Brickworks need a robot arm that lifts fired bricks off a line and stacks them on pallets. People do this now, at 3 kg a brick and in dust, and the heavy work costs the plants staff. We sell the machine complete: the arm, what carries it on the floor, and the brick gripper. The control cabinet stands apart.

The bricks arrive standing on edge, in two rows of nine. Pallets stand along both long sides of the machine's floor strip. Between loads the empty gripper must be tipped to shed crumbs. If power or air fails, the arm must stay where it is and keep its bricks. The hall is dusty, at 5 to 40 °C, and works two shifts. This is a middle-priced industrial machine: cost counts, but a stopped line costs more.

| Target or limit | Value |
|---|---|
| Payload, gripper included | 210 kg |
| Brick | 240 x 115 x 53 mm, up to 3 kg |
| Spacing of the bricks | 80 mm in a row; rows 340 mm apart between centres |
| Spread of length in one load | up to 9 mm (EN 771-1, R1) |
| Centre of the load, from the turning axis | 2.0 to 2.7 m |
| Gripping height above the floor | 0.15 to 2.1 m |
| Turning range | at least one full turn |
| Tipping of the empty gripper | at least 30° |
| Rate, with a quarter turn between stations | 300 loads an hour |
| Repeatability at set-down | ±2 mm |
| Floor strip | 4.0 x 1.2 m, anchors M20 |
| Mass without cabinet | at most 2,200 kg |
| Tool face | ISO 9409-1-160-6-M10 |
| Supplies | 400 V three-phase, air at 6 bar |
| Volume | 300 a year |

The designer's answer:

**1. What the stack asks of the arm**

Eighteen bricks weigh 54 kg, which leaves 156 kg for the gripper. Tipping the gripper rules out a four-axis palletizer, whose rods keep the tool level. I take six axes in series.

The links are 1,350 mm and 1,700 mm, with the forearm 200 mm above the elbow. From shoulder to wrist they span 1,350 + √(1,700² + 200²) = 3,062 mm. The shoulder lies 350 mm ahead of the turning axis.

**2. Raising the arm to the top course**

The wrist is 1,285 mm above the gripped bricks. With the robot bolted to the floor and its shoulder at 825 mm, the top course at 2.7 m needs a span of √(2.35² + 2.56²) = 3.48 m. That is out of reach. On a platform 1,000 mm high the wrist reaches √(3.06² − 1.56²) + 0.35 = 2.98 m at that height. It needs at most 2.84 m, because the load hangs 140 mm off the flange's axis.

A concrete plinth of the bed's size would weigh 1.04 x 0.84 x 0.965 x 2,400 = 2,020 kg by itself. So I weld the platform from S235 box section, 200 x 120 x 8 mm for the beams. A welded frame is not flat enough for the base. The base therefore stands on one bed plate with two machined lands, shimmed on four posts.

**3. Carrying the arm at the shoulder**

Stretched out with 210 kg, the arm asks an estimated 14,000 N m of A2, whose reducer is rated 7,600. It needs a counterbalance.

- Coil springs would have to store about 40 kN x 0.4 m = 16 kJ. At some 200 J/kg that is 80 kg of spring, before preload.
- A hydraulic cylinder with two nitrogen accumulators of 9.3 kg each does the same inside a drum 316 mm across.

The 60 mm bore and 32 mm rod leave 2,023 mm². At 176 bar, with the link level, that gives 35.6 kN on a lever of 232 mm, or about 8,200 N m. The highest estimated pressure is 284 bar, or 57 kN. A disc bursts at 330 bar into the closed drum.

**4. Keeping weight off the elbow**

A3 carries an estimated 5,800 N m against 6,000 rated. Three wrist motors of 8.5 kg at the wrist would add 25.5 x 9.81 x 1.7 = 425 N m, which is too much. They sit behind the elbow and drive three concentric tubes. Mitre gears and toothed belts carry A5 and A6 on through the wrist. The price is coupling: turning A4 also turns A5 and A6, and the controller has to correct for it.

For the same reason the arm housing, extension and wrist body are aluminium A356. The base, column and link arm are ductile iron, which is more than twice as stiff.

**5. Torque, axis by axis**

Cycloidal reducers hold about one minute of arc, or 1 mm at 3.4 m. Their own angular-contact bearings take the tilting load of each joint; at A5 a ball bearing on the far side helps. The motor figure allows 80% efficiency.

| Axis | Ratio | Motor gives, N m | Rated, N m | Asked, N m |
|---|---|---|---|---|
| A1 | 258 | 4,540 | 3,900 | 4,200 briefly; peak 9,800 |
| A2 | 267 | 7,690 | 7,600 | 5,800 |
| A3 | 252 | 7,260 | 6,000 | 5,800 |
| A4 | 221 | 1,240 | 1,200 | 1,310 briefly; peak 3,000 |
| A5 | 240 | 1,340 | 1,200 | 1,310 briefly; peak 3,000 |
| A6 | 154 | 860 | 800 | 330 |

- A1: about 3,000 kg m² at 1.4 rad/s². A quarter turn at up to 1.2 rad/s takes 2.2 s and stays under 0.6 g.
- A2 and A3: the table shows them holding still. A lift at 0.6 g briefly asks 14,000 x 1.6 − 8,200 = 14,200 and 5,800 x 1.6 = 9,280 N m, under their peaks of 19,000 and 15,000.
- A4 and A5: an estimated 1,930 N m per g sideways, so loaded moves stay under 0.6 g, or 1,160 N m. Bricks and jaws hang 140 mm off the flange's axis, which adds up to about 150.
- A6: about 33 kg m² at 10 rad/s².

**6. A full turn that still has a stop**

A fixed stop would block part of the turn. A pin that hangs on an axle in the base trails the column's lug until its tail meets a buffer, so A1 has ±185°. A2 and A3 stop on steel pegs and studs. These stops are sized for the drives' peak torque.

**7. Holding bricks of unequal length**

Two air cylinders of 80 mm bore close four steel combs. A rocker ties the two sets together, so the bricks stay in the middle. Each cylinder's 2,870 N is shared by 18 pads, 160 N each. At a friction of 0.5, two pads hold 160 N. A brick lifted at 0.6 g needs 3 x 9.81 x 1.6 = 47 N.

Hard pads would grip only the longest bricks. Sponge rubber 32 mm thick gives 12 mm, and a brick 9 mm short should still be held with about 87 N.

**8. Cables and hoses past six joints**

The harness rises through a fixed tube in the middle of A1. It hangs in a loop inside the hollow base, which takes the twist. It then runs through the link arm, which is open at both ends. The loops round the wrist wear first, so they are a separate pack that unplugs at the neck.

**9. Making 300 a year**

- Large hollow bodies: cored sand castings with 1.5° draft, machined only at joints and seats. This volume doesn't repay metal dies.
- Thin plates, combs and brackets: laser-cut. The bed plate is flame-cut and milled.
- Pins, bevel shafts and cartridges: turned, and ground where bearings or press fits sit. Drive tubes and rods are sawn and ground.
- Gears: hobbed, case-hardened and ground.
- Gripper frame: sawn 80 x 80 mm aluminium profile.
- Bought: motors with brakes, reducers, bearings, seals, belts, mitre gears, accumulators, air cylinders and valve.

**10. Assembly and service**

1. Weld and paint the platform; shim the bed plate and screw it down.
2. Join column and base through the A1 reducer, set them on the bed, and add the A1 motor.
3. Fit the A2 reducer, link arm and motor.
4. Pin the counterbalance on empty; fill it afterwards.
5. Fit the arm housing and extension, then slide in the wrist with its tubes.
6. Fit the wheels, motor plate and wrist motors from behind.
7. Add brackets, gripper, harness and oil.
8. Set each axis to zero with an 8 mm gauge pin.

The main gear rooms have fill and drain plugs. A4 is greased at a nipple.

**11. Check against the brief**

| Target | Verdict |
|---|---|
| 210 kg payload | Not shown yet: gripper about 140 kg plus 54 kg of bricks, under 0.6 g, but A3 is within 4% of its rating on an estimate |
| Brick pattern | Met: nine pads at 80 mm, rows 342 mm apart |
| 9 mm spread of length | To be tested; 87 N estimated against 47 N |
| 2.0 to 2.7 m, 0.15 to 2.1 m high | Met at all four corners; at the top the wrist reaches 2.98 m and needs 2.84 |
| Full turn | Met: 370° |
| Tipping 30° | Met: A5 bends ±122.5° |
| 300 loads an hour | To be tested; two swings of 2.2 s, lifts and grips make about 9 s |
| ±2 mm | To be tested |
| Floor strip, M20 anchors | Sizes met: 3.54 x 0.96 m, holes of 22 mm; the pull on the anchors is still to be worked out |
| 2,200 kg | Not shown yet: 1,845 kg planned, about 2,000 kg estimated with the pieces as sized; their masses must be summed, and the platform lightened if they pass the limit |
| Tool face, supplies | Met: six M10 on a 160 mm circle, pilot 100 mm; 400 V motors, grip figured at 6 bar |
| Holding without power or air | To be tested; spring brakes, check valves |
| Dust, 5 to 40 °C, two shifts | To be tested; sealed joints and bearings. The reducers' life has to be calculated from the cycle's torques |
| Cost | Not costed |

A3 has only 200 N m to spare, and that stays open. Its torque must be worked out from the finished pieces' masses; above 6,000 N m with the full 210 kg it needs a lighter forearm or a larger reducer.

Trade-offs I accept:

- A full load held out level takes A4 and A5 past their rating, though not past their 3,000 N m peak.
- At 130° forward the counterbalance's rod clears the link by only about 8 mm, which ends A2's range.
- The beams reach 2.17 m ahead, so low pallets can't stand there.

**12. Stops that a runaway arm could break**

The stops don't absorb a run at full speed; one that is hit so is renewed, but the arm could swing on toward people. Before any robot is released, A1, A2 and A3 need absorbers that halt them from top speed with 210 kg and still leave A1 its full turn. This need is missed: the model doesn't have these absorbers yet.

At its top speed of 105° a second, A1 carries about 3,000 x 1.83² / 2 = 5,000 J. Its peak torque of 9,800 N m puts 32 kN on the slanting stop pin, 0.35 m from the axis. At that torque the halt takes 5,000 / 9,800 = 0.51 rad, or about 29° and 0.18 m, and ±185° leaves only 5° to spare at each end. Force, stroke and room have to be worked out for each of the three axes, with the drive still pushing, and then the pin, pegs, studs and castings that take the force.

design.py (build123d, millimetres) builds the pieces and their assembly, and ends with product, the parts list, where each made piece names the folder of its shop programs. Its other words: bodies: what moves as one, the first standing still; joins: how the copies of a body hold; joints: a tree, each at 0 in the pose drawn; loops: pins that close a linkage; couples: gears, screws, belts and cables; followers: pushed along until they touch; order: each copy with the way it comes from, and how far; show: about six seconds of the product at work; stands: false if it is held, hung or bolted down; mounted: what a wall, door or bench holds; pushed: stays until it is moved on; yearly: how many are made in a year; spec: the ratings, loads, sizes and flows of such a product; drives: what moves each axis; tools: tool points with their payload; harnesses: wires and cables with their ends, holds and runs, cut to length. Part 1 of 6:

FILE: design.py
"""Six-axis brick-stacking robot with its platform and brick gripper."""

import math
from bisect import bisect
from functools import cache
from itertools import accumulate
from typing import NamedTuple

from build123d import *


# ---------------------------------------------------------------- axes and pose

DECK = 1000  # mounting face above the floor
SHOULDER_X, SHOULDER_Z = 350, 825  # A2 from A1 and from the mounting face
LINK_LENGTH = 1350  # A2 to A3
ELBOW_RISE, FOREARM_LENGTH = 200, 1700  # A3 to A4, and on to the wrist centre
FLANGE_REACH = 215  # wrist centre to the tool flange
SWING, LINK_PITCH, FOLD, TOOL_TURN = 28, 52, 84, -26

# Each link has its frame; y is square to the plane of the arm, and -y is the link arm's side.
COLUMN = Pos(0, 0, DECK)
BASE = COLUMN * Rot(0, 0, SWING)
LINK = COLUMN * Pos(SHOULDER_X, 0, SHOULDER_Z) * Rot(0, -LINK_PITCH, 0)
ARM = LINK * Pos(LINK_LENGTH, 0, 0) * Rot(0, FOLD, 0)
WRIST = ARM * Pos(FOREARM_LENGTH, 0, ELBOW_RISE)
HAND = Pos(WRIST.position)
TOOL = HAND * Pos(0, 0, -FLANGE_REACH) * Rot(0, 0, TOOL_TURN)

# ---------------------------------------------------------------- shop standards

PITCH = {3: 0.5, 4: 0.7, 5: 0.8, 6: 1, 8: 1.25, 10: 1.5, 12: 1.75, 16: 2, 20: 2.5, 24: 3}  # ISO 261
FINE = 1.5  # pitch of oil ports and cable glands
NIPPLE_THREAD, NIPPLE_PITCH, NIPPLE_LENGTH = 10, 1, 5.5  # DIN 71412
CLEARANCE = {3: 3.4, 4: 4.5, 5: 5.5, 6: 6.6, 8: 9, 10: 11, 12: 13.5, 16: 17.5, 20: 22, 24: 26}  # ISO 273
SPOT_FACE = {5: 10, 6: 11, 8: 15, 10: 18, 12: 20, 16: 26, 18: 26, 24: 48}  # DIN 974
LEAD_IN = 0.8  # chamfer at the mouth of a seat
PILOT_PLAY = 0.06  # taken off the diameter of every spigot
PRESS = 0.012  # interference of bearings, dowels and keyed hubs that lie between shoulders: m5
DRIVE_FIT = 0.05  # interference where the fit alone holds: s6
SLIDE_FIT = 0.04  # taken off a shaft that slides in its hub: f7
LIP_LEAD = (1, 3.5)  # depth and length of the 15 degree lead-in on a rod that enters a seal
ZERO_PIN = 8  # a gauge pin through two reamed holes holds an axis at its zero while the resolver is set
FACE_CORD, FACE_GLAND = 3, 2.3  # an O-ring between two faces, and the depth of its recess
DRAFT = 1.5
SLOPE = math.tan(math.radians(DRAFT))


# ---------------------------------------------------------------- lofted bodies

SECTION_SPANS = 28
CORE_STRAKES = 15  # cores have flat sides


def half_section(x, y0, y1, high, fullness, slope, count):
    """Points from y1 over the height to y0, closer together in the corners. Fullness: 2 an ellipse, 6 nearly square. The sides lean in by slope."""
    y, half = (y0 + y1) / 2, (y1 - y0) / 2
    lean = min(slope * abs(high), 0.6 * half)
    rays = [polar(1, angle / 2) for angle in range(361)]
    unit = [(u / size, v / size) for u, v in rays for size in [(abs(u) ** fullness + abs(v) ** fullness) ** (1 / fullness)]]
    fine = [Vector(x, y + (half - lean * v) * u, high * v) for u, v in unit]
    chords = [b - a for a, b in zip(fine, fine[1:])]
    length = sum(chord.length for chord in chords)
    turns = [(a.normalized() - b.normalized()).length / 2 for a, b in zip([chords[0], *chords], [*chords[1:], chords[-1]])]
    run = [0, *accumulate(chord.length / length + turn / math.pi for chord, turn in zip(chords, turns))]
    spots = [(bisect(run, s := run[-1] * k / count) - 1, s) for k in range(1, count)]
    return [fine[0], *(fine[i] + chords[i] * ((s - run[i]) / (run[i + 1] - run[i])) for i, s in spots), fine[-1]]


def section(x, y0, y1, z0, z1, fullness, slope, strakes):
    """The outline across X at x, parted at z = 0."""
    upper, lower = (half_section(x, y0, y1, high, fullness, slope, strakes or SECTION_SPANS) for high in (z1, z0))
    if strakes:
        return Wire.make_polygon([*upper, *lower[-2:0:-1]])
    return Wire([Edge.make_spline(points, [points[1] - points[0], points[-1] - points[-2]], parameters=list(range(len(points))), scale=False) for points in (upper, lower)])


def rounded(row, depth, about, tip=0.5):
    """Rows that close an end over depth, as a barrel about "y" or "z"; the latter narrows, for draft, to a tip at that share of its width."""
    x, y0, y1, z0, z1, fullness = row
    y, rows = y0 + tip * (y1 - y0), []
    for f in (0.12, 0.2, 0.3, 0.4, 0.5, 0.6, 0.7, 0.8, 0.87, 0.93, 0.97, 0.99, 1):
        wide, high = (1, f) if about == "y" else (f, 1 - (1 - f) ** 4 * 1.3)
        rows.append((x + depth * (1 - math.sqrt(1 - f * f)), y + (y0 - y) * wide, y + (y1 - y) * wide, z0 * high, z1 * high, fullness))
    return rows


def even(rows):
    """Rows at even steps, on curves that pass through the given ones and never overshoot them."""
    steps = [math.hypot(b[0] - a[0], max(abs(v - u) for u, v in zip(a[1:5], b[1:5]))) for a, b in zip(rows, rows[1:])]
    rates = [[(v - u) / h for u, v in zip(a, b)] for a, b, h in zip(rows, rows[1:], steps)]
    slopes = [rates[0], *([2 * p * q / (p + q) if p * q > 0 else 0 for p, q in zip(a, b)] for a, b in zip(rates, rates[1:])), rates[-1]]
    out, count = [], min(max(round(sum(steps) / 15), 20), 40)
    for i in range(count):
        s, k = i * sum(steps) / (count - 1), 0
        while k < len(steps) - 1 and s > steps[k]:
            s, k = s - steps[k], k + 1
        t, h = s / steps[k], steps[k]
        out.append([(1 + 2 * t) * (1 - t) ** 2 * a + t * (1 - t) ** 2 * h * p + t * t * (3 - 2 * t) * b + t * t * (t - 1) * h * q for a, b, p, q in zip(rows[k], rows[k + 1], slopes[k], slopes[k + 1])])
    return out


def steepness(rows, k, side):
    """How much longer than its step along X a side is, at row k."""
    before, after = rows[max(k - 1, 0)], rows[min(k + 1, len(rows) - 1)]
    return math.hypot(1, (after[side] - before[side]) / (after[0] - before[0]))


def body(rows, wall=0, strakes=0, start=None, end=None, at=Plane.XY):
    """A smooth solid along X through rows (x, y0, y1, z0, z1, fullness); with a wall, the room inside it.
    start, end: (depth, "y" or "z") rounds that end, else it is open. strakes: the staves that each half of its pattern or core box is built from."""
    rows = [(row[0], *(row[side] + wall * steepness(rows, k, side) * (1 if side % 2 else -1) for side in range(1, 5)), row[5]) for k, row in enumerate(rows)]
    for way, closed in ((1, start), (-1, end)):
        (x, *sizes), *rest = rows[::way]
        last = (x + way * (wall if closed else -bool(wall)), *sizes)
        rows = ((rounded(last, way * (closed[0] - wall), *closed[1:]) if closed else [last]) + rest)[::way]
    rows = even(rows)
    slopes = [SLOPE * min(max(steepness(rows, k, 1), steepness(rows, k, 2)), 4) for k in range(len(rows))]
    return Solid.make_loft([at * section(*row, slope, strakes) for row, slope in zip(rows, slopes)])


# ---------------------------------------------------------------- features

WAYS = {"+X": (1, 0, 0), "-X": (-1, 0, 0), "+Y": (0, 1, 0), "-Y": (0, -1, 0), "+Z": (0, 0, 1), "-Z": (0, 0, -1)}
SIDEWAYS = Plane((0, 0, 0), (1, 0, 0), (0, -1, 0))  # rows that run along x, across z, parted in y


def facing(way, x=0, y=0, z=0):
    """The plane through a point whose normal points that way."""
    return Plane((x, y, z), (0, 1, 0) if "X" in way else (1, 0, 0), WAYS[way])


def reverse(plane):
    return Plane(plane.origin, plane.x_dir, -plane.z_dir)


def polar(radius, angle, about=(0, 0)):
    return about[0] + radius * math.cos(math.radians(angle)), about[1] + radius * math.sin(math.radians(angle))


def circle_of(count, pitch_circle, first=None):
    """Evenly spaced spots; they straddle the x axis unless the first one's angle is given."""
    return [polar(pitch_circle / 2, (180 / count if first is None else first) + k * 360 / count) for k in range(count)]


def grid(xs, ys):
    return [(x, y) for x in xs for y in ys]


def both(size):
    return -size, size


def broken(profile, edge=0.5):
    """A turned outline (r, z), anticlockwise, with its outer corners chamfered; a third number is that corner's own chamfer."""
    points = []
    for before, corner, after in zip([profile[-1], *profile], profile, [*profile[1:], profile[0]]):
        a, p, b = (Vector(*q[:2]) for q in (before, corner, after))
        size = corner[2] if len(corner) > 2 else edge
        back, on = (a - p).normalized(), (b - p).normalized()
        if size and p.X > 0 and on.cross(back).Z > 0.9:
            points += [tuple(p + back * size)[:2], tuple(p + on * size)[:2]]
        else:
            points.append(corner[:2])
    return points


def turned(profile, edge=0.5, plane=Plane.XY):
    """The solid of revolution of an outline (r, z) about the plane's normal."""
    with BuildPart() as part:
        with BuildSketch(Plane.XZ):
            Polygon(*broken(profile, edge), align=None)
        revolve(axis=Axis.Z)
    return part.part if plane is Plane.XY else part.part.moved(plane.location)


def sleeve(bore, outside, z0, z1):
    return [(bore / 2, z0), (outside / 2, z0), (outside / 2, z1), (bore / 2, z1)]


def rod(plane, d, z0, z1):
    return Solid.make_cylinder(d / 2, z1 - z0, plane.offset(z0))


def boss(plane, d, depth):
    """A drafted boss, d across at its face on the plane, that widens into the metal behind it."""
    return Solid.make_cone(d / 2 + SLOPE * depth, d / 2, depth, plane.offset(-depth))


def drafted(parting, x0, x1, y0, y1, below, above, slope=SLOPE):
    """A block with these sizes on the parting plane, that narrows by the draft to both sides of it."""
    rims = [Wire.make_polygon([(x0 + s, y0 + s, z), (x1 - s, y0 + s, z), (x1 - s, y1 - s, z), (x0 + s, y1 - s, z)]) for z in (-below, 0, above) for s in [slope * abs(z)]]
    return Solid.make_loft([parting * rim for rim in rims], ruled=True)


def block(x0, x1, y0, y1, z0, z1):
    return Solid.make_box(x1 - x0, y1 - y0, z1 - z0, Plane((x0, y0, z0)))


def band_points(circles, grow=0):
    """Start, middle and end of each arc of a taut band round circles (x, y, r), which are listed anticlockwise."""
    normals = [math.degrees(math.atan2(b[1] - a[1], b[0] - a[0]) - math.acos((a[2] - b[2]) / math.dist(a[:2], b[:2]))) for a, b in zip(circles, [*circles[1:], circles[0]])]
    return [[polar(c[2] + grow, start + share * ((end - start) % 360), c) for share in (0, 0.5, 1)] for c, start, end in zip(circles, [normals[-1], *normals], normals)]


def band(circles, grow=0):
    arcs = band_points(circles, grow)
    return Wire([edge for arc, following in zip(arcs, [*arcs[1:], arcs[0]]) for edge in (Edge.make_three_point_arc(*arc), Edge.make_line(arc[2], following[0]))])


def corners(x0, x1, y0, y1, r):
    """The circles of a rectangle with round corners."""
    return [(x1 - r, y0 + r, r), (x1 - r, y1 - r, r), (x0 + r, y1 - r, r), (x0 + r, y0 + r, r)]


def pad(plane, circles, *levels, smooth=False):
    """A solid with the outline of a band, through levels (height over the plane, growth of the outline)."""
    return Solid.make_loft([plane.offset(height) * band(circles, grow) for height, grow in levels], ruled=not smooth)


def prism(plane, circles, z0, z1):
    return Solid.extrude(plane.offset(z0) * Face(band(circles)), plane.z_dir * (z1 - z0))


class Holes(NamedTuple):
    """Like holes that start on a plane whose normal points out of the metal."""

    plane: Plane
    spots: list
    size: float  # thread, or the diameter of a plain or reamed hole or of a seat
    depth: float
    kind: str = "tapped"  # tapped, tapped through, clear, plain, plain through, reamed, reamed blind, seat
    sunk: float = 0  # height of a counterbore or spot face above the plane
    sunk_d: float = 0
    fine: bool = False

    @property
    def pitch(self):
        return (NIPPLE_PITCH if self.size == NIPPLE_THREAD else FINE) if self.fine else PITCH[self.size]

    @property
    def core(self):
        return round(self.size - self.pitch, 1)

    @property
    def d(self):
        return CLEARANCE[self.size] if self.kind == "clear" else self.size

    @property
    def drilled(self):
        return self.depth + (3 * self.pitch if self.kind == "tapped" else 0)

    @property
    def through(self):
        return self.kind in ("clear", "reamed") or "through" in self.kind

    @property
    def overrun(self):
        """How far the tap goes past a through hole."""
        return 2 * self.pitch if self.kind == "tapped through" else 0

    @property
    def head_room(self):
        return self.sunk_d or SPOT_FACE[self.size]

    def places(self, lift=0):
        return [self.plane.location * Pos(x, y, lift) for x, y in self.spots]

    def opposite(self, depth, kind="clear", **more):
        """The holes in line with these in the piece that lies on them, which is so thick."""
        return Holes(self.plane.offset(depth), self.spots, self.size, depth, kind, **more)

    def outline(self):
        r = self.d / 2
        floor = [(0, -self.drilled), (self.core / 2, -self.drilled), (self.core / 2, -self.depth)] if self.kind == "tapped" else [(0, -self.depth)]
        mouth = [(r, -LEAD_IN), (r + LEAD_IN, 0)] if self.kind == "seat" else [(r, 0)]
        above = [(self.head_room / 2, 0), (self.head_room / 2, self.sunk)] if self.sunk else []
        return [*floor, (r, -self.depth), *mouth, *above, (0, self.sunk)]

    def threads(self):
        return [thread(self.size, a.position, b.position, pitch=self.pitch) for a, b in zip(self.places(), self.places(-self.depth))] if "tapped" in self.kind else []


def holes_on(way, level, points, *sizes, **more):
    """Holes in a face that looks along an axis of the piece; each point gives the other two coordinates."""
    axis = "XYZ".index(way[1])
    plane = facing(way, *(level * (k == axis) for k in range(3)))
    return Holes(plane, [tuple(plane.to_local_coords(Vector(*p[:axis], level, *p[axis:])))[:2] for p in points], *sizes, **more)


def seat(plane, d, depth, at=(0, 0)):
    """A bored seat, H7, with its lead-in."""
    return Holes(plane, [at], d, depth, "seat")


def grease_port(plane, way, depth):
    """The thread of a grease nipple, and the drilling behind it."""
    return {"nipple": Holes(plane, [(0, 0)], NIPPLE_THREAD, 8, fine=True), "grease way": Holes(plane, [(0, 0)], way, depth, "plain through")}


def cutters(*sets):
    return [tool.moved(place) for holes in sets for tool in [turned(holes.outline(), 0).solid()] for place in holes.places()]


def bore(*sets):
    """Takes sets of holes out of the part that is being built."""
    add(cutters(*sets), mode=Mode.SUBTRACT)


def thread(d, start, end, male=False, pitch=None):
    return {"male": male, "d": d, "pitch": pitch or PITCH[d], "from": list(start), "to": list(end)}


# ---------------------------------------------------------------- teeth

PRESSURE_ANGLE = math.radians(20)
BACKLASH = 0.12


def half_tooth(module, teeth, radius):
    """Half the angle, in degrees, that an involute tooth spans at a radius."""
    pitch_radius = module * teeth / 2
    roll = math.acos(min(pitch_radius * math.cos(PRESSURE_ANGLE) / radius, 1))
    return math.degrees((math.pi * module / 2 - BACKLASH) / (2 * pitch_radius) + math.tan(PRESSURE_ANGLE) - PRESSURE_ANGLE - math.tan(roll) + roll)


def tooth_gaps(module, teeth, z0, z1):
    """What the hob takes from a blank; the first tooth stands on the x axis."""
    root, foot, middle, tip = (module * (teeth / 2 + h) for h in (-1.25, -1, -0.1, 1.05))
    edges = []
    for k in range(teeth):
        at = lambda r, side, step=0: polar(r, (k + step) * 360 / teeth + side * half_tooth(module, teeth, r))
        for side in (-1, 1):
            edges += [Edge.make_line(at(root, side), at(foot, side)), Edge.make_three_point_arc(at(foot, side), at(middle, side), at(tip, side))]
        edges += [Edge.make_line(at(tip, -1), at(tip, 1)), Edge.make_line(at(root, 1), at(root, -1, 1))]
    return Solid.extrude(Pos(0, 0, z0) * Face(Wire.make_circle(tip + module), [Wire(edges)]), (0, 0, z1 - z0))


# ---------------------------------------------------------------- motors, bought


class Motor(NamedTuple):
    """An AC servomotor. Its flange face is z = 0 and its shaft points to +z."""

    name: str
    square: float
    flange: float
    pilot: float
    circle: float
    screw: int
    length: float
    shaft: float
    key: float
    kilograms: float
    plug: int = 23  # thread of the power socket

    @property
    def keyway(self):
        """From the axis to the floor of a hub's keyway, DIN 6885-1."""
        return self.shaft / 2 + {6: 2.8, 10: 3.3}[self.key]

    def fixing(self, plane, kind="tapped", depth=0):
        return Holes(plane, circle_of(4, self.circle), self.screw, depth or 2 * self.screw, kind)

    def socket(self, side):
        """The mouth of the power socket (-1) or of the resolver socket (1); both face +y."""
        return side * (self.plug / 2 + SOCKET_GAP), self.square / 2 + SOCKET_HEIGHT, SOCKET_FROM_END - self.length


# Flanges to IEC 60072: FF215 and FF130.
LARGE = Motor("AC servomotor 400 V 6 kW, 22 N m, 65 N m peak, to 5000 rpm, with 24 V brake and resolver", 190, 18, 180, 215, 12, 290, 32, 10, 26)
SHOULDER_MOTOR = LARGE._replace(name="AC servomotor 400 V 7 kW, 36 N m, 100 N m peak, to 5000 rpm, with 24 V brake and resolver", length=340, kilograms=34, plug=40)
SMALL = Motor("AC servomotor 400 V 2.2 kW, 7 N m, 21 N m peak, to 5500 rpm, with 24 V brake and resolver", 116, 12, 110, 130, 8, 200, 22, 6, 8.5)
MOTOR_SIZES = {"Large": LARGE, "Shoulder": SHOULDER_MOTOR, "Small": SMALL}
MOTOR_AXES = {"Large": ("A1",), "Shoulder": ("A2", "A3"), "Small": ("A4", "A5", "A6")}
SIZE_OF_MOTOR = {axis: size for size, axes in MOTOR_AXES.items() for axis in axes}
MOTOR_SHAFT, MOTOR_SPIGOT = 58, 3.5
MOTOR_SEAT = MOTOR_SPIGOT + FACE_GLAND  # an O-ring lies under the spigot
SOCKET_GAP, SOCKET_HEIGHT, SOCKET_FROM_END = 5.5, 12, 26
STATOR_SPAN, BRAKE_SPAN, RESOLVER_SPAN = (-0.62, -0.12), (-0.8, -0.7), (-0.94, -0.86)  # shares of the length


def along(motor, span):
    return [share * motor.length for share in span]


@cache
def make_motor_housing(motor):
    waist, cap = motor.circle - 1.5 * motor.screw - 3, -0.8 * motor.length
    with BuildPart() as housing:
        with BuildSketch():
            Rectangle(motor.square, motor.square)
            Circle(motor.circle / 2 + 1.25 * motor.screw, mode=Mode.INTERSECT)
            with Locations(circle_of(4, motor.circle)):
                Circle(CLEARANCE[motor.screw] / 2, mode=Mode.SUBTRACT)
        extrude(amount=-motor.flange)
        with BuildSketch():  # the frame is relieved at the corners for the screws
            Rectangle(motor.square - 8, motor.square - 8)
            Rectangle(waist, waist, rotation=45, mode=Mode.INTERSECT)
        extrude(amount=cap)
        add(turned(sleeve(0, motor.square - 12, -motor.length, cap + 8), 6))
        add(turned(sleeve(0, motor.pilot - PILOT_PLAY, -1, MOTOR_SPIGOT)))
        add([rod(facing("+Y", *motor.socket(side)), d, -SOCKET_HEIGHT - 20, 0) for side, d in ((-1, motor.plug), (1, 17))])
        room = [rod(Plane.XY, 0.8 * motor.square, *along(motor, span)) for span in ((STATOR_SPAN[0] - 0.02, STATOR_SPAN[1]), (RESOLVER_SPAN[0] - 0.02, BRAKE_SPAN[1]))]
        add([*room, rod(Plane.XY, motor.shaft + 3.05, cap, MOTOR_SPIGOT)], mode=Mode.SUBTRACT)
    return housing.part


def make_motor_stator(motor):
    return turned(sleeve(0.5 * motor.square + 1.5, 0.8 * motor.square, *along(motor, STATOR_SPAN)), 3)


def make_motor_brake(motor):
    return turned(sleeve(motor.shaft + 4, 0.8 * motor.square, *along(motor, BRAKE_SPAN)), 1)


def make_motor_resolver(motor):
    return turned(sleeve(motor.shaft + 15, 0.8 * motor.square, *along(motor, RESOLVER_SPAN)), 1)


@cache
def make_motor_rotor(motor):
    rear, front = along(motor, (STATOR_SPAN[0] - 0.02, STATOR_SPAN[1]))
    with BuildPart() as rotor:
        add(turned(sleeve(0, motor.shaft, 0, MOTOR_SHAFT), 1))
        add(rod(Plane.XY, motor.shaft + 3, along(motor, RESOLVER_SPAN)[0], MOTOR_SPIGOT + 0.5))
        add(rod(Plane.XY, motor.shaft + 12, rear + 0.05, front - 0.05))  # shoulders at the two bearings
        add(rod(Plane.XY, 0.5 * motor.square, rear + 12, front - 8))  # magnets
        add(rod(Plane.XY, motor.shaft + 14, *along(motor, RESOLVER_SPAN)))
        add(block(0, motor.keyway - 0.3, *both(motor.key / 2), 24, MOTOR_SHAFT - 3))
    return rotor.part


def motor_keyway(motor, z0, z1):
    return block(0, motor.keyway, *both(motor.key / 2), z0, z1)


# ---------------------------------------------------------------- reducers, bought


class Reducer(NamedTuple):
    """A two-stage cycloidal reducer. The case's flange lies on z = 0 and the carrier's face at z = out."""

    name: str
    ratio: int
    kilograms: float
    outside: float
    body: float
    flange: float
    back: float
    front: float
    out: float
    nose: float
    bore: float
    case_screws: tuple  # count, pitch circle, thread
    carrier_screws: tuple
    rear_seal: float = 0  # width of a second seal, on the pilot's side

    def case_holes(self, plane, depth, kind="tapped", **more):
        return Holes(plane, circle_of(*self.case_screws[:2]), self.case_screws[2], depth, kind, **more)

    def carrier_holes(self, plane, depth, kind="clear", **more):
        return Holes(plane, circle_of(*self.carrier_screws[:2]), self.carrier_screws[2], depth, kind, **more)

    @property
    def output_holes(self):
        return self.carrier_holes(Plane.XY.offset(self.out), 1.75 * self.carrier_screws[2], "tapped")

    @property
    def groove(self):
        """Bore of the O-ring on the pilot."""
        return round(self.body - 1.6 * O_RING_CORD)

    @property
    def race(self):
        """Outer diameter of the main bearings."""
        return round(self.nose + 0.4 * (self.body - self.nose))

    @property
    def rows(self):
        """Where the two main bearings lie."""
        width, rear = round((self.front + self.back) / 5), max(self.rear_seal + 1, 2) - self.back
        return (rear, rear + width), (self.front - 6 - width, self.front - 6)


A1 = Reducer("hollow cycloidal reducer 62:1, 3900 N m", 62, 80, 450, 380, 45, 20, 92, 110, 310, 160, (16, 415, 12), (12, 250, 16))
A2 = Reducer("cycloidal reducer 267:1, 7600 N m", 267, 100, 410, 345, 30, 65, 55, 75, 250, 42, (24, 380, 12), (12, 215, 16))
A3 = Reducer("cycloidal reducer 252:1, 6000 N m", 252, 63, 360, 300, 26, 45, 45, 52, 210, 42, (24, 332, 12), (12, 175, 16))
A4 = Reducer("hollow cycloidal reducer 119:1, 1200 N m", 119, 10, 204, 160, 15, 30, 36, 45, 126, 60, (12, 184, 8), (12, 100, 10))
A5 = Reducer("cycloidal reducer 129:1, 1200 N m, through-bolt carrier, sealed and greased for life", 129, 9, 196, 150, 15, 34, 30, 38, 116, 30, (10, 175, 8), (8, 92, 12), 5)
A6 = A5._replace(name="cycloidal reducer 83:1, 1000 N m", ratio=83, back=30, out=35, carrier_screws=(10, 80, 10), rear_seal=0)
PILOT_LENGTH, CASE_SEAT, CASE_RELIEF, CARRIER_SEAT = 14, 16, 12, 4
O_RING_CORD, O_RING_Z = 2.5, -7
A5_OUTPUT = -40  # the through-bolt carrier's output face is on the pilot's side
A5_INPUT_SEAL = (A5.bore, 42, 7)
ZERO_RADIUS = {"A1": 212, "A2": 158, "A3": 137, "A4": 94, "A5": 62, "A6": 88}  # at zero the link is upright, and forearm and wrist are level
A1_ZERO_ANGLE, A1_ZERO_DROP = 68, 77  # the pin of A1 lies level, so far under the column
CASE_ZEROS = {
    A1: Holes(Plane((0, 0, A1_ZERO_DROP), (0, 0, 1), polar(1, A1_ZERO_ANGLE)).offset(A1.body / 2), [(0, 0)], ZERO_PIN, 10, "reamed blind"),
    A2: Holes(Plane.XY.offset(A2.front), [(0, -ZERO_RADIUS["A2"])], ZERO_PIN, 10, "reamed blind"),
    A3: Holes(Plane.XY.offset(A3.front), [(0, ZERO_RADIUS["A3"])], ZERO_PIN, 10, "reamed blind"),
    A4: Holes(Plane.XY.offset(A4.flange), [(ZERO_RADIUS["A4"], 0)], ZERO_PIN, A4.flange, "reamed"),
    A6: Holes(Plane.XY.offset(A6.flange), [(-ZERO_RADIUS["A6"], 0)], ZERO_PIN, A6.flange, "reamed"),
}


@cache
def make_reducer_case(unit):
    pilot, tail, groove = (unit.body - PILOT_PLAY) / 2, (unit.body - CASE_RELIEF) / 2, unit.groove / 2
    outer = [(tail, -unit.back), (tail, -PILOT_LENGTH), (pilot, -PILOT_LENGTH), (pilot, O_RING_Z - 1.7, 0), (groove, O_RING_Z - 1.7), (groove, O_RING_Z + 1.7), (pilot, O_RING_Z + 1.7, 0), (pilot, 0)]
    with BuildPart() as case:
        add(turned([(unit.race / 2, -unit.back), *outer, (unit.outside / 2, 0), (unit.outside / 2, unit.flange), (unit.body / 2, unit.flange), (unit.body / 2, unit.front), (unit.race / 2, unit.front)], LEAD_IN))
        bore(unit.case_holes(Plane.XY.offset(unit.flange), unit.flange, "clear"))
        if unit in CASE_ZEROS:
            bore(CASE_ZEROS[unit])
    return case.part


@cache
def make_main_bearing(unit):
    """One of the two angular-contact bearings between case and carrier."""
    return turned(sleeve(unit.nose, unit.race, 0, unit.rows[0][1] - unit.rows[0][0]))


def make_reducer_seal(unit):
    return turned(sleeve(unit.nose, unit.race, unit.rows[1][1], unit.front - 1), 0)


A1_WHEEL_HOLES = Holes(facing("-Z", z=-A1.back - 3), circle_of(6, 138), 8, 16)
A4_COVER_Z = -A4.back - 3
A4_GREASE_WAYS = Holes(Plane.XY.offset(A4.out), circle_of(3, 66), 12, A4.out - A4_COVER_Z, "plain through")


@cache
def make_reducer_carrier(unit):
    r, disc, (z0, z1) = (unit.nose - PILOT_PLAY) / 2, unit.race / 2 - 1, (unit.rows[0][1] + 0.05, unit.rows[1][0] - 0.05)
    rear, middle = A5_OUTPUT if unit is A5 else 1 - unit.back, (z0 + z1) / 2
    discs = [(r, z0), (disc, z0), (disc, middle - 1), (r, middle - 1), (r, middle + 1), (disc, middle + 1), (disc, z1), (r, z1)]
    with BuildPart() as carrier:
        add(turned([(unit.bore / 2, rear), (r, rear), *discs, (r, unit.out), (unit.bore / 2, unit.out)]))
        add(rod(Plane.XY, unit.bore + 10, -10.05, 0.05), mode=Mode.SUBTRACT)  # room of the input gear
        if unit in (A2, A3, A6):
            add(rod(Plane.XY, unit.bore + 2, unit.out - 12, unit.out - 2))  # sealing cap
        if unit is A5:
            add(rod(Plane.XY, unit.bore + 2, rear + 2, rear + 12))  # sealing cap
            add(rod(Plane.XY, A5_INPUT_SEAL[1], unit.out - A5_INPUT_SEAL[2], unit.out), mode=Mode.SUBTRACT)
        if unit is A4:
            bore(A4_GREASE_WAYS)
        bore(unit.carrier_holes(Plane.XY.offset(unit.out), unit.out - rear) if unit is A5 else unit.output_holes)
    return carrier.part


def input_gear(unit):
    """The outline of the gear that drives a reducer's three cranks, with its journals."""
    r = unit.bore / 2
    return [(r - 0.03, -16), (r - 0.03, -10), (r + 4.5, -10), (r + 4.5, 0), (r - 0.03, 0)]


def make_motor_input(unit, motor_face):
    """The input gear of A2 or A3, whose socket takes the motor's shaft."""
    start, end = motor_face + MOTOR_SPIGOT + 0.5, motor_face + MOTOR_SHAFT + 2
    with BuildPart() as shaft:
        add(turned([(0, end), (LARGE.shaft / 2, end), (LARGE.shaft / 2, start), (26, start), (26, end + 8), (unit.bore / 2 - 0.03, end + 8), *input_gear(unit)[1:], (unit.bore / 2 - 0.03, 12), (0, 12)]))
        add(motor_keyway(LARGE, start, end), mode=Mode.SUBTRACT)
    return shaft.part


def make_a1_input():
    top = A1_WHEEL_HOLES.plane.origin.Z
    with BuildPart() as shaft:
        add(turned([(53, top - 8), (WHEEL_PILOT / 2 - 0.02, top - 8), (WHEEL_PILOT / 2 - 0.02, top), (A1.bore / 2 - 0.03, top), *input_gear(A1)[1:], (A1.bore / 2 - 0.03, 60), (53, 60)]))
        bore(A1_WHEEL_HOLES)
    return shaft.part


# ---------------------------------------------------------------- standard parts

HEADS = {3: (5.5, 2.5), 4: (7, 3), 5: (8.5, 4), 6: (10, 5), 8: (13, 6), 10: (16, 8), 12: (18, 10), 16: (24, 14), 20: (30, 17)}  # ISO 4762: head, key
KEY_WIDTH, KEY_HEIGHT, KEY_LENGTH, KEY_SUNK = 6, 4, 18, 2.5  # DIN 6885-3
KEYWAY_RISE = KEY_HEIGHT - KEY_SUNK + 0.1
BEARINGS = {6004: (20, 42, 12), 6006: (30, 55, 13), 6804: (20, 32, 7), 6806: (30, 42, 7), 6908: (40, 62, 12), 6914: (70, 100, 16), 5008: (40, 68, 38)}
PIVOT_BEARING, NEEDLE_BEARING = BEARINGS[5008], (20, 26, 16)  # SL04 5008 and HK 2016
ROD_BUSH = (20, 23, 25)  # ISO 3547


@cache
def make_screw(d, length):
    head, key = HEADS[d]
    with BuildPart() as screw:
        add(turned([(0, -length), (d / 2, -length, min(0.6, d / 10)), (d / 2, 0), (head / 2, 0, 0), (head / 2, d, d / 10), (0, d)]))
        with BuildSketch(Plane.XY.offset(d)):
            RegularPolygon(key / 2, 6, major_radius=False)
        extrude(amount=-0.55 * d, mode=Mode.SUBTRACT)
    return screw.part


@cache
def make_set_screw(d, length, key):
    with BuildPart() as screw:
        add(turned(sleeve(0, d, -length, 0), 0.6))
        with BuildSketch():
            RegularPolygon(key / 2, 6, major_radius=False)
        extrude(amount=-length / 2, mode=Mode.SUBTRACT)
    return screw.part


@cache
def make_hexagon_part(d, length, flats, head, neck=0, neck_length=0, hole=0):
    """A bolt, gland or fitting: thread below z = 0, hexagon and neck above it."""
    with BuildPart() as part:
        with BuildSketch():
            RegularPolygon(flats / 2, 6, major_radius=False)
        extrude(amount=head)
        add(turned(sleeve(0, d, -length, 1), 0.6))
        if neck:
            add(turned(sleeve(0, neck, 1, head + neck_length), 1))
        if hole:
            add(rod(Plane.XY, hole, -length, head + neck_length), mode=Mode.SUBTRACT)
    return part.part


@cache
def make_ring(inside, outside, length, edge=0.3):
    """A washer or dowel."""
    return turned(sleeve(inside, outside, 0, length), edge)


ROD_SEAL_ID = 32  # rod diameter
ROD_SEAL_OD = 42  # groove diameter
ROD_SEAL_H = 7  # height of the seal


def make_rod_seal_seal():
    r, w = ROD_SEAL_ID / 2, (ROD_SEAL_OD - ROD_SEAL_ID) / 2
    m = r + w / 2
    with BuildPart() as seal:
        with BuildSketch(Plane.XZ):
            with BuildLine():  # heel, outer lip, the open U, inner lip; the flanks stand back behind the lips
                Polyline((m, 0.55 * ROD_SEAL_H), (m - 0.2 * w, ROD_SEAL_H), (r + 0.12 * w, ROD_SEAL_H), (r, 0.82 * ROD_SEAL_H), (r + 0.05 * w, 0.4 * ROD_SEAL_H), (r + 0.02 * w, 0.06 * ROD_SEAL_H), (r + 0.07 * w, 0),
                         (r + 0.93 * w, 0), (r + 0.98 * w, 0.06 * ROD_SEAL_H), (r + 0.95 * w, 0.4 * ROD_SEAL_H), (r + w, 0.82 * ROD_SEAL_H), (r + 0.88 * w, ROD_SEAL_H), (m + 0.2 * w, ROD_SEAL_H), (m, 0.55 * ROD_SEAL_H))
            make_face()
            fillet(vertices().sort_by(lambda v: abs(v.X - m) + abs(v.Z - 0.55 * ROD_SEAL_H))[0], 0.1 * w)
        revolve(axis=Axis.Z)
    return seal.part


class Circlip(NamedTuple):
    """DIN 471 on a shaft, DIN 472 in a bore."""

    size: float
    thick: float
    groove: float
    slot: float
    back: float
    lug: float
    gap: float


CIRCLIP = Circlip(20, 1.2, 19, 1.3, 2.6, 4, 3.6)
PIN_CIRCLIP, EYE_CIRCLIP = Circlip(40, 1.75, 37.5, 1.85, 4.4, 6, 5), Circlip(68, 2.5, 71, 2.65, 6.1, 7.8, 14)
CLIP_END = 3  # how far a shaft stands out of the hub that its circlip holds


def clip_groove(face, side, clip=CIRCLIP):
    """Diameter, from and to of the groove on that side of a hub's face."""
    return clip.groove, *sorted((face, face + side * clip.slot))


def groove_ring(d, z0, z1):
    """What a groove takes from a shaft."""
    return turned(sleeve(d, d + 20, z0, z1), 0)


@cache
def make_circlip(clip):
    inner, across = clip.groove / 2, clip.gap / 2 + 2
    with BuildPart() as ring:
        with BuildSketch():
            with Locations((0, 0.2 * clip.back)):
                Circle(inner + 0.8 * clip.back)
            Rectangle(clip.gap + 8, inner + clip.lug + 1, align=(Align.CENTER, Align.MAX))  # the lugs
            Circle(inner + clip.lug, mode=Mode.INTERSECT)
            Circle(inner, mode=Mode.SUBTRACT)
            Rectangle(clip.gap, clip.size, align=(Align.CENTER, Align.MAX), mode=Mode.SUBTRACT)
            with Locations(grid(both(across), [2.5 - inner - clip.lug])):
                Circle(1, mode=Mode.SUBTRACT)
        extrude(amount=clip.thick)
    return ring.part


def make_bore_circlip(clip):
    outer = clip.groove / 2
    with BuildPart() as ring:
        with BuildSketch():
            Circle(outer)
            with Locations((0, -0.2 * clip.back)):
                Circle(outer - 0.8 * clip.back, mode=Mode.SUBTRACT)
            with Locations((0, -outer)):
                Rectangle(clip.gap + 12, 2 * clip.lug + 3)  # the lugs
            Circle(outer, mode=Mode.INTERSECT)
            Rectangle(clip.gap, clip.size, align=(Align.CENTER, Align.MAX), mode=Mode.SUBTRACT)
            with Locations(grid(both(clip.gap / 2 + 3), [clip.lug - outer - 1.5])):
                Circle(1.5, mode=Mode.SUBTRACT)
        extrude(amount=clip.thick)
    return ring.part


@cache
def make_grease_nipple():
    with BuildPart() as nipple:
        add(make_hexagon_part(NIPPLE_THREAD, NIPPLE_LENGTH, 11, 3))
        add(turned([(0, 3), (3, 3), (2.5, 4.4), (2.5, 5.8), (3.25, 6.8), (3.25, 7.9), (1.6, 10.5), (0, 10.5)], 0))
    return nipple.part


def make_needle_bearing():
    shaft, outside, width = NEEDLE_BEARING
    return make_ring(shaft + SLIDE_FIT, outside + PRESS, width, 0.8)


def make_buffer(d, height, screw, length):
    """A bonded buffer on its stud."""
    return turned([(0, -length), (screw / 2, -length), (screw / 2, 0), (d / 2, 0), (d / 2, height, 3), (0, height)])


def make_bush(shaft, outside, length):
    """A wrapped bush, with the play that it has once it is pressed in."""
    return make_ring(shaft + 0.06, outside + DRIVE_FIT, length)


@cache
def make_screw_plug():
    with BuildPart() as plug:
        add(turned([(0, -12), (9, -12), (9, 0), (11.5, 0), (11.5, 4), (0, 4)]))
        with BuildSketch(Plane.XY.offset(4)):
            RegularPolygon(4, 6, major_radius=False)
        extrude(amount=-7.5, mode=Mode.SUBTRACT)
    return plug.part


def journal_of(number):
    """The radius of a bearing's seat on its shaft."""
    return (BEARINGS[number][0] + PRESS) / 2


@cache
def make_bearing_ring(number, outer):
    inside, outside, width = BEARINGS[number]
    split = round(inside + 0.32 * (outside - inside)) / 2 + 0.02 * outer
    track = [(split, 0, 0), (split, 0.3 * width, 0), (split + 0.15 * width, 0.5 * width, 0), (split, 0.7 * width, 0), (split, width, 0)]
    rim = (outside + PRESS) / 2
    return turned([(rim, 0), (rim, width), *track[::-1]] if outer else [(inside / 2, 0), *track, (inside / 2, width)], 0.3)


def make_shaft_seal(shaft, outside, width):
    r, rim = shaft / 2, outside / 2
    wall = min((rim - r) / 3, 2)
    return turned([(r + 0.75 * wall, 0), (rim, 0), (rim, width), (rim - wall, width), (rim - wall, 2), (r + 1.5 * wall, 2), (r + 1.25 * wall, width - 1), (r + 0.6, width - 1), (r, width - 2)], 0)


@cache
def make_o_ring(inside, cord):
    with BuildPart() as ring:
        Torus((inside + cord) / 2, cord / 2)
    return ring.part


def face_ring(recess):
    """Bore and cord of the O-ring that lies against the wall of a recess."""
    return recess - 2 * FACE_CORD, FACE_CORD


@cache
def make_key():
    """Its underside is x = 0, and it runs along z."""
    with BuildPart() as key:
        with BuildSketch(Plane.YZ):
            SlotOverall(KEY_LENGTH, KEY_WIDTH, rotation=90)
        extrude(amount=KEY_HEIGHT)
    return key.part


def key_place(shaft, z):
    return Pos(shaft / 2 - KEY_SUNK, 0, z)


def keyway(shaft, z0, z1):
    return block(0, shaft / 2 + KEYWAY_RISE, *both(KEY_WIDTH / 2), z0, z1)


# ---------------------------------------------------------------- hose clamps


class Clamp(NamedTuple):
    """A rubber-lined clamp on a stud, which stands at foot, pointing that way; the hose runs along."""

    way: str
    foot: tuple
    along: tuple
    bore: float
    height: float

    @property
    def plane(self):
        return Plane(self.foot, self.along, WAYS[self.way])

    def hole(self, depth=14, kind="tapped", sunk=10):
        return Holes(self.plane, [(0, 0)], CLAMP_STUD, depth, kind, sunk, CLAMP_FOOT + 2)

    def post(self, depth):
        """The cast boss under it."""
        return boss(self.plane, CLAMP_FOOT + 8, depth)


CLAMP_STUD, CLAMP_STUD_LENGTH, CLAMP_FOOT, CLAMP_WIDTH = 10, 11, 18, 24
BRACKET_Y, BRACKET_THICK = -438, 12.7
# The harness is 35.5 across in the base, 31 on the deck and 30 along the link; the two thick cables on the far deck lie side by side, 25.8.
CLAMPS = {
    "base": Clamp("-Z", (-120, 120, 195), (1, 1, 0), 36, 100),
    "deck": Clamp("+Z", (15, -185, 438), (0, 1, 0), 34, 100),
    "far deck": Clamp("+Z", (85, 190, 438), (0, 1, 0), 26, 100),
    "riser": Clamp("-Y", (60, BRACKET_Y - 2 * BRACKET_THICK, 715), (0.3, 0, 1), 32, 35),
    "bracket": Clamp("-Y", (45, BRACKET_Y - 2 * BRACKET_THICK, 795), (1, 0, 0), 28, 35),
    "mast": Clamp("-Y", (-470, BRACKET_Y - BRACKET_THICK, 935), (1, 0, -0.3), 28, 35),
    "link low": Clamp("-Y", (300, -250, -130), (1, 0, 0), 32, 70),
    "link low hose": Clamp("-Y", (300, -250, -40), (1, 0, 0), 28, 70),
    "link high hose": Clamp("-Y", (1150, -222, 70), (1, 0, 0), 28, 70),
    "link back": Clamp("+Y", (1020, -206, -60), (-0.4, 0, -1), 32, 35),
    "arm": Clamp("-Z", (0, 0, -169), (1, -0.4, 0), 32, 35),
    "arm hose": Clamp("+Z", (290, 0, 303), (0, 1, 0), 28, 100),
    "arm top": Clamp("+Z", (190, 0, 322), (1, 0.6, 0), 28, 35),
    "neck hose": Clamp("+Y", (620, 91, 200), (1, 0, 0.2), 16, 30),
    "extension hose": Clamp("+X", (85, 0, 1090), (0, 1, 0), 16, 30),
    "wrist hose": Clamp("+Y", (-410, 116, 55), (0, 0, 1), 16, 30),
    "swing hose": Clamp("-Z", (0, 220, -177.35), (1, 0, 0), 28, 35),
    "tool hose": Clamp("+Z", (115, 95, -712.12), (1, 0, 0), 28, 100),
}


@cache
def make_hose_clamp(inside, height):
    with BuildPart() as clamp:
        add(turned([(0, -CLAMP_STUD_LENGTH), (CLAMP_STUD / 2, -CLAMP_STUD_LENGTH), (CLAMP_STUD / 2, 0), (CLAMP_FOOT / 2, 0), (CLAMP_FOOT / 2, 6), (6.5, 6), (6.5, height), (0, height)]))
        with BuildSketch(facing("+X", z=height)):
            Circle(inside / 2 + 5)
            RectangleRounded(inside + 30, 8, 2)  # the ears of its two halves
        extrude(amount=CLAMP_WIDTH / 2, both=True)
        with Locations([(0, y, height + 4) for y in both(inside / 2 + 10)]):
            add(make_screw(5, 10))
        add(rod(facing("+X", z=height), inside, *both(CLAMP_WIDTH)), mode=Mode.SUBTRACT)
    return clamp.part


# ---------------------------------------------------------------- earth points

# Each conductor has a bare land and a screw of its own, with a toothed washer; x is the way that the wire leaves.
EARTH_POINTS = {
    "platform": Plane((-600, 370, -35), (1, 0, 0), WAYS["+Z"]),
    "foot": Plane((-390, 297, 35), (-1, 0, 0), WAYS["+Z"]),
    "base": Plane((-250, 20, 161), (1, 0, 0), WAYS["-Z"]),
    "link": Plane((900, -212.5, -130), (1, 0, 0), WAYS["+Y"]),
}
EARTH_STUD_SEAT = facing("+Z", -330, 297, 35)  # for the cabinet's conductor
EARTH_SCREW, CONTACT_WASHER = 8, (8.4, 16, 1.4)
LUG_THICK, LUG_MOUTH = 1.5, facing("+X", 22, 0, 7)


def earth_hole(plane, depth, kind="tapped through", sunk=4):
    return Holes(plane, [(0, 0)], EARTH_SCREW, depth, kind, sunk, 26)


@cache
def make_earth_lug():
    with BuildPart() as lug:
        add([rod(Plane.XY, CONTACT_WASHER[1], 0, LUG_THICK), block(0, 12, -3, 3, 0, LUG_THICK), block(10, 12, -3, 3, 0, 6), rod(LUG_MOUTH, 8, -12.5, 0)])
        Cylinder(CONTACT_WASHER[0] / 2, 10, mode=Mode.SUBTRACT)
    return lug.part


# ---------------------------------------------------------------- platform (frame BASE)

BEAM_FROM, BEAM_TO = -1350, 2170
BEAM_WIDTH, BEAM_HEIGHT, BEAM_WALL, BEAM_CORNER, BEAM_Y = 120, 200, 8, 10, 370
BED_LENGTH, BED_WIDTH, BED_HEIGHT = 1040, 840, 35
CROSS_BEAM_X = (BEAM_FROM + 100, -315, 315, BEAM_TO - 100)
LEG_X = (CROSS_BEAM_X[0], CROSS_BEAM_X[-1])
LEG_SIZE, FOOT_SIZE, FOOT_THICK, ANCHOR_SPREAD, ANCHOR_HOLE = 100, 220, 12.7, 80, 22
LEG_LENGTH = DECK - BED_HEIGHT - BEAM_HEIGHT - FOOT_THICK
CROSS_BEAM_LENGTH = 2 * BEAM_Y - BEAM_WIDTH
END_CAP_THICK = 3.04
PIPE_D, PIPE_WALL, PIPE_RISE, PIPE_BEND, PIPE_FROM, PIPE_TO = 48, 3.5, 175, 96, 470, 1980
PIPE_POST_D, PIPE_POST_X = 28, 690
BASE_BOLTS = grid((-355, -275, 275, 355), both(350))
BASE_DOWELS, BASE_DOWEL, BASE_DOWEL_SUNK = grid([0], both(350)), (0, 20 + PRESS, 50, 2), 22
# The welded frame fits no machine, so the robot stands on one bed plate, whose two lands and dowel holes are cut in one set-up. It is
# screwed to four posts on the beams' inner sides, over shims that are picked to keep the lands flat within 0.1
BED_OPENING, BED_LAND, BED_THICK, SHIM_THICK = corners(*both(450), *both(265), 40), 840, 31.75, 4.76
BED_POST, POST_SCREWS, POST_SCREW = (100, 50, 190), grid(both(25), [0]), 20
POST_SPOTS, POST_TOP = grid(both(465), both(BEAM_Y - (BEAM_WIDTH + BED_POST[1]) / 2)), -BED_HEIGHT
BED_UNDERSIDE = POST_TOP + SHIM_THICK
BED_TOP = BED_UNDERSIDE + BED_THICK
POST_HOLES = Holes(Plane.XY, POST_SCREWS, POST_SCREW, 40)
BED_HOLES = {
    "bolts": Holes(Plane.XY, BASE_BOLTS, 24, -BED_UNDERSIDE, "tapped through"),
    "dowels": Holes(Plane.XY, BASE_DOWELS, 20, BASE_DOWEL_SUNK + 2, "reamed blind"),
    "posts": Holes(Plane.XY.offset(BED_TOP), [(x + step, y) for x, y in POST_SPOTS for step, _ in POST_SCREWS], POST_SCREW, BED_THICK, "clear"),
}
BEAM_Z = -BED_HEIGHT - BEAM_HEIGHT / 2
BEAM_EARTH_HOLE = earth_hole(facing("+Z", EARTH_POINTS["platform"].origin.X - BEAM_FROM, 0, BEAM_HEIGHT / 2), BEAM_WALL, sunk=0)


def box_section(width, height, length, *holes):
    with BuildPart() as tube:
        with BuildSketch(Plane.YZ):
            RectangleRounded(width, height, BEAM_CORNER)
            RectangleRounded(width - 2 * BEAM_WALL, height - 2 * BEAM_WALL, BEAM_CORNER - BEAM_WALL, mode=Mode.SUBTRACT)
        extrude(amount=length)
        if holes:
            bore(*holes)
    return tube.part


def make_beam():
    return box_section(BEAM_WIDTH, BEAM_HEIGHT, BEAM_TO - BEAM_FROM, BEAM_EARTH_HOLE)


def make_cross_beam():
    return box_section(LEG_SIZE, BEAM_HEIGHT - 2 * BEAM_CORNER, CROSS_BEAM_LENGTH)


def make_leg():
    return box_section(LEG_SIZE, LEG_SIZE, LEG_LENGTH)


def plate(length, width, thickness, corner, *holes):
    """A laser-cut plate; each set of holes is (diameter, spots)."""
    with BuildPart() as sheet:
        with BuildSketch():
            RectangleRounded(length, width, corner)
            for d, spots in holes:
                with Locations(spots):
                    Circle(d / 2, mode=Mode.SUBTRACT)
        extrude(amount=thickness)
    return sheet.part


def make_foot_plate():
    return plate(FOOT_SIZE, FOOT_SIZE, FOOT_THICK, 15, (ANCHOR_HOLE, [(0, 0), *grid(both(ANCHOR_SPREAD), both(ANCHOR_SPREAD))]))


def make_beam_cap():
    return plate(BEAM_WIDTH - 4, BEAM_HEIGHT - 4, END_CAP_THICK, BEAM_CORNER - 2, (8, [(0, 15 - BEAM_HEIGHT / 2)]))  # with a vent


def make_bed_plate():
    with BuildPart() as bed:
        with BuildSketch(Plane.XY.offset(BED_UNDERSIDE)):
            RectangleRounded(BED_LENGTH, BED_WIDTH, 10)
        extrude(amount=BED_THICK)
        add(prism(Plane.XY, BED_OPENING, BED_UNDERSIDE, BED_TOP), mode=Mode.SUBTRACT)
        add(block(*both(BED_LAND / 2), *both(BED_WIDTH / 2), 0, BED_TOP), mode=Mode.SUBTRACT)
        bore(*BED_HOLES.values())
    return bed.part


def make_bed_post():
    with BuildPart() as post:
        Box(*BED_POST, align=(Align.CENTER, Align.CENTER, Align.MAX))
        bore(POST_HOLES)
    return post.part


def make_bed_shim():
    return plate(*BED_POST[:2], SHIM_THICK, 3, (CLEARANCE[POST_SCREW], POST_SCREWS))


def make_conduit_pipe():
    with BuildPart() as pipe:
        with BuildLine(Plane.XZ):
            FilletPolyline((0, 0), (0, PIPE_RISE), (PIPE_FROM - PIPE_TO, PIPE_RISE), radius=PIPE_BEND)
        with BuildSketch():
            Circle(PIPE_D / 2)
            Circle(PIPE_D / 2 - PIPE_WALL, mode=Mode.SUBTRACT)
        sweep()
    return pipe.part


def make_pipe_post():
    return turned(sleeve(0, PIPE_POST_D, 0, PIPE_RISE - PIPE_D / 2), 0)


# ---------------------------------------------------------------- base (frame BASE)

BASE_LENGTH, BASE_WIDTH, RAIL_WIDTH, RAIL_HEIGHT, BASE_WEB, BASE_WALL = 830, 800, 125, 36, 12, 12
COLUMN_UNDERSIDE = 345
BASE_TOP = COLUMN_UNDERSIDE - A1.out + CARRIER_SEAT
BASE_CEILING = 195  # machined

BASE_DRUM = [(0, 0), (256, 0), (234, 186), (226, 201), (210, 208), (176, 212), (172, BASE_TOP), (0, BASE_TOP)]
BASE_ROOM = [(0, -20), (246, -20), (222, 180), (210, BASE_CEILING - 3), (44, BASE_CEILING - 3), (42, BASE_TOP + 20), (0, BASE_TOP + 20)]
BUTTRESS_X, BUTTRESS_HEIGHT, BUTTRESS_FOOT, BUTTRESS_TOP = 165, 196, (100, 784), (66, 690)
CONNECTOR_FACE, CONNECTOR_BOX_WIDTH, CONNECTOR_BOX_TOP, CONNECTOR_Z = -440, 300, 178, 92
CONNECTOR_PLATE, CABLE_COVER, CABLE_COVER_X = (264, 136, 4.76), (150, 250, 3.04), -335
CABLE_WINDOW = corners(*both(50), *both(98), 20)
STOP_X, STOP_PIVOT, STOP_PIN_D, STOP_PIN_SPAN, STOP_AXLE = 350, 205, 40, (-166, 178), 20
STOP_POST_FOOT, STOP_POST_TOP, STOP_POST_HEIGHT = (110, 370), (86, 120), 228
STOP_TAIL_D, STOP_SLOT, TAIL_BUFFER, TAIL_BUFFER_Z, STOP_POST_WALL = 50, (52, 92), (40, 20, 8, 14), 104, 19
POCKET_FOOT = -20  # the pockets run out under the mounting face
STOP_POST_LEAN = (STOP_POST_FOOT[1] - STOP_POST_TOP[1]) / 2 / (STOP_POST_HEIGHT - BASE_WALL - POCKET_FOOT)
TAIL_BUFFER_Y = STOP_POST_FOOT[1] / 2 - BASE_WALL - STOP_POST_LEAN * (TAIL_BUFFER_Z - POCKET_FOOT)
TAIL_BUFFER_SEATS = [Plane((STOP_X, side * TAIL_BUFFER_Y, TAIL_BUFFER_Z), (1, 0, 0), (0, -side, -STOP_POST_LEAN)) for side in (-1, 1)]
ZERO_LUG_D, ZERO_LUG_TOP = 32, 282
A1_ZERO = Plane((0, 0, COLUMN_UNDERSIDE - A1_ZERO_DROP), (0, 0, 1), polar(1, -A1_ZERO_ANGLE)).offset(ZERO_RADIUS["A1"])
BOLT_SEAT = RAIL_HEIGHT - 4
CABLE_TUBE_D, CABLE_TUBE_BORE, CABLE_TUBE_FLANGE, CABLE_TUBE_TOP = 100, 88, 126, 428
CARRIER_RECESS, TUBE_GROOVE = 190, (96, 16, 19.4)  # for the two O-rings that close the oil room of A1 below
A1_DRAIN, A1_SUMP = facing("-Y", 0, -226, 216), (0, -80)  # a drilling joins the plug to the lowest point of that room
BASE_HOLES = {
    "bolts": Holes(Plane.XY.offset(BOLT_SEAT), BASE_BOLTS, 25, BOLT_SEAT, "plain through", 6, SPOT_FACE[24]),
    "dowels": holes_on("-Z", 0, BASE_DOWELS, 20, RAIL_HEIGHT, "reamed"),
    "carrier seat": seat(Plane.XY.offset(BASE_TOP), A1.nose, CARRIER_SEAT),
    "recess": Holes(Plane.XY.offset(BASE_TOP - CARRIER_SEAT), [(0, 0)], CARRIER_RECESS, FACE_GLAND, "plain"),
    "carrier": A1.carrier_holes(facing("-Z", z=BASE_CEILING), BASE_TOP - CARRIER_SEAT - BASE_CEILING, sunk=4),
    "tube seat": Holes(facing("-Z", z=BASE_CEILING), [(0, 0)], CABLE_TUBE_D, BASE_TOP - CARRIER_SEAT - BASE_CEILING, "seat", 4, CABLE_TUBE_FLANGE + 4),
    "tube": Holes(facing("-Z", z=BASE_CEILING), circle_of(4, 114), 6, 12),
    "connector plate": Holes(facing("-X", CONNECTOR_FACE, 0, CONNECTOR_Z), grid((-120, 0, 120), both(57)), 6, 11),
    "cable cover": Holes(facing("+Z", CABLE_COVER_X, 0, CONNECTOR_BOX_TOP), grid(both(60), both(110)), 6, 11),
    "stop axle": Holes(facing("+X", STOP_X + 45, 0, STOP_PIVOT), [(0, 0)], STOP_AXLE, 90, "reamed"),
    "clamp": CLAMPS["base"].hole(12, "tapped", 4),
    "earth stud": earth_hole(EARTH_STUD_SEAT, 19, "tapped"),
    "foot earth": earth_hole(EARTH_POINTS["foot"], 16, "tapped"),
    "base earth": earth_hole(EARTH_POINTS["base"], CONNECTOR_BOX_TOP - EARTH_POINTS["base"].origin.Z),
    **{f"buffer {k}": Holes(reverse(plane).offset(STOP_POST_WALL), [(0, 0)], TAIL_BUFFER[2], STOP_POST_WALL + 1, "tapped through") for k, plane in enumerate(TAIL_BUFFER_SEATS)},
    "A1 drain": Holes(A1_DRAIN, [(0, 0)], 18, 14, fine=True),
    "A1 drain way": Holes(A1_DRAIN, [(0, 0)], 15, A1_SUMP[1] - A1_DRAIN.origin.Y + 10, "plain"),
    "A1 sump": holes_on("+Z", BASE_TOP - CARRIER_SEAT, [A1_SUMP], 13, BASE_TOP - A1_DRAIN.origin.Z + 6, "plain"),
    "zero": Holes(A1_ZERO.offset(ZERO_LUG_D / 2 + 1), [(0, 0)], ZERO_PIN, ZERO_LUG_D + 2, "reamed"),
}


def buttress(x, foot, top, height, wall=0):
    """A tapered rib on the foot; with a wall, the pocket inside it."""
    levels = ((POCKET_FOOT if wall else 0, foot), (height - wall, top))
    return Solid.make_loft([Pos(x, 0, z) * band(corners(*both(a / 2 - wall), *both(b / 2 - wall), 10)) for z, (a, b) in levels], ruled=True)


@cache
def base_casting():
    """The outside of the casting, and what its cores take from it."""
    with BuildPart() as outside:
        add(pad(Plane.XY, corners(*both(BASE_LENGTH / 2 - 8), *both(BASE_WIDTH / 2 - 60), 30), (0, 0), (BASE_WEB, -1)))
        for y in (-BASE_WIDTH / 2, BASE_WIDTH / 2 - RAIL_WIDTH):
            add(pad(Plane.XY, corners(*both(BASE_LENGTH / 2), y, y + RAIL_WIDTH, 30), (0, 0), (RAIL_HEIGHT - 3, -1), (RAIL_HEIGHT, -4)))
        add(turned(BASE_DRUM, 0))
        add([buttress(x, BUTTRESS_FOOT, BUTTRESS_TOP, BUTTRESS_HEIGHT) for x in both(BUTTRESS_X)])
        add(buttress(STOP_X, STOP_POST_FOOT, STOP_POST_TOP, STOP_POST_HEIGHT))
        add(boss(facing("+Z", A1_ZERO.origin.X, A1_ZERO.origin.Y, ZERO_LUG_TOP), ZERO_LUG_D, ZERO_LUG_TOP - BASE_CEILING + 3))
        add(pad(Plane.XY.offset(A1_DRAIN.origin.Z), corners(*both(24), A1_DRAIN.origin.Y, -160, 6), (-20, 0), (17, -1)))
        box = pad(Plane.XY, corners(CONNECTOR_FACE - 10, -190, *both(CONNECTOR_BOX_WIDTH / 2), 18), (0, 0), (CONNECTOR_BOX_TOP, -5))
        add(box & block(CONNECTOR_FACE, 0, -200, 200, 0, 200))
    with BuildPart() as hollow:
        add([buttress(x, BUTTRESS_FOOT, BUTTRESS_TOP, BUTTRESS_HEIGHT, BASE_WALL) for x in both(BUTTRESS_X)])
        add(turned(BASE_ROOM, 0))
        add(pad(Plane.XY, corners(CONNECTOR_FACE + 16, -170, *both(CONNECTOR_BOX_WIDTH / 2 - BASE_WALL), 14), (-20, 0), (CONNECTOR_BOX_TOP - 18, -5)))
        add(prism(BASE_HOLES["connector plate"].plane, corners(*both(108), *both(46), 12), -30, 20))
        add(prism(BASE_HOLES["cable cover"].plane, CABLE_WINDOW, -30, 20))
        add(buttress(STOP_X, STOP_POST_FOOT, STOP_POST_TOP, STOP_POST_HEIGHT, BASE_WALL) & block(0, 500, -200, 200, POCKET_FOOT, STOP_PIVOT - 25))
        add(prism(facing("+Z", STOP_X), corners(*both(STOP_SLOT[0] / 2), *both(STOP_SLOT[1] / 2), 6), STOP_PIVOT - 30, STOP_POST_HEIGHT + 20))
    return outside.part, hollow.part


def casting(shapes, holes):
    """A casting as machined."""
    with BuildPart() as part:
        add(shapes[0])
        add(shapes[1], mode=Mode.SUBTRACT)
        bore(*holes.values())
    return part.part


def make_base():
    return casting(base_casting(), BASE_HOLES)


def make_flat_sided_dowel():
    """Its flats face along the line to the round dowel, so that it only sets the base's heading."""
    with BuildPart() as dowel:
        add(make_ring(*BASE_DOWEL))
        Box(30, 8, 200, mode=Mode.INTERSECT)
    return dowel.part


CABLE_TUBE = [
    (CABLE_TUBE_BORE / 2, -8, 3), (CABLE_TUBE_FLANGE / 2, -8), (CABLE_TUBE_FLANGE / 2, 0), ((CABLE_TUBE_D - PILOT_PLAY) / 2, 0),
    ((CABLE_TUBE_D - PILOT_PLAY) / 2, CABLE_TUBE_TOP - BASE_CEILING, 2), (CABLE_TUBE_BORE / 2, CABLE_TUBE_TOP - BASE_CEILING, 3),
]
CABLE_TUBE_HOLES = Holes(facing("-Z", z=-8), BASE_HOLES["tube"].spots, 6, 8, "clear")


def drilled(profile, *holes):
    """A turned piece with holes."""
    with BuildPart() as part:
        add(turned(profile))
        bore(*holes)
    return part.part


def make_cable_tube():
    with BuildPart() as tube:
        add(drilled(CABLE_TUBE, CABLE_TUBE_HOLES))
        add(groove_ring(*TUBE_GROOVE), mode=Mode.SUBTRACT)
    return tube.part


# The stop pin hangs on its axle and trails the column's lug, so that A1 turns more than once. With its tail on a buffer it still
# overlaps the lug by 21 mm; the peak torque of A1 then puts 32 kN and 540 MPa on it.
STOP_PIN = [(0, STOP_PIN_SPAN[0]), (STOP_TAIL_D / 2, STOP_PIN_SPAN[0], 3), (STOP_TAIL_D / 2, 20), (STOP_PIN_D / 2, 45), (STOP_PIN_D / 2, STOP_PIN_SPAN[1], 3), (0, STOP_PIN_SPAN[1])]
STOP_PIN_HOLE = Holes(facing("+X", STOP_TAIL_D / 2), [(0, 0)], STOP_AXLE + 0.5, STOP_TAIL_D, "plain through")


def make_stop_pin():
    return drilled(STOP_PIN, STOP_PIN_HOLE)
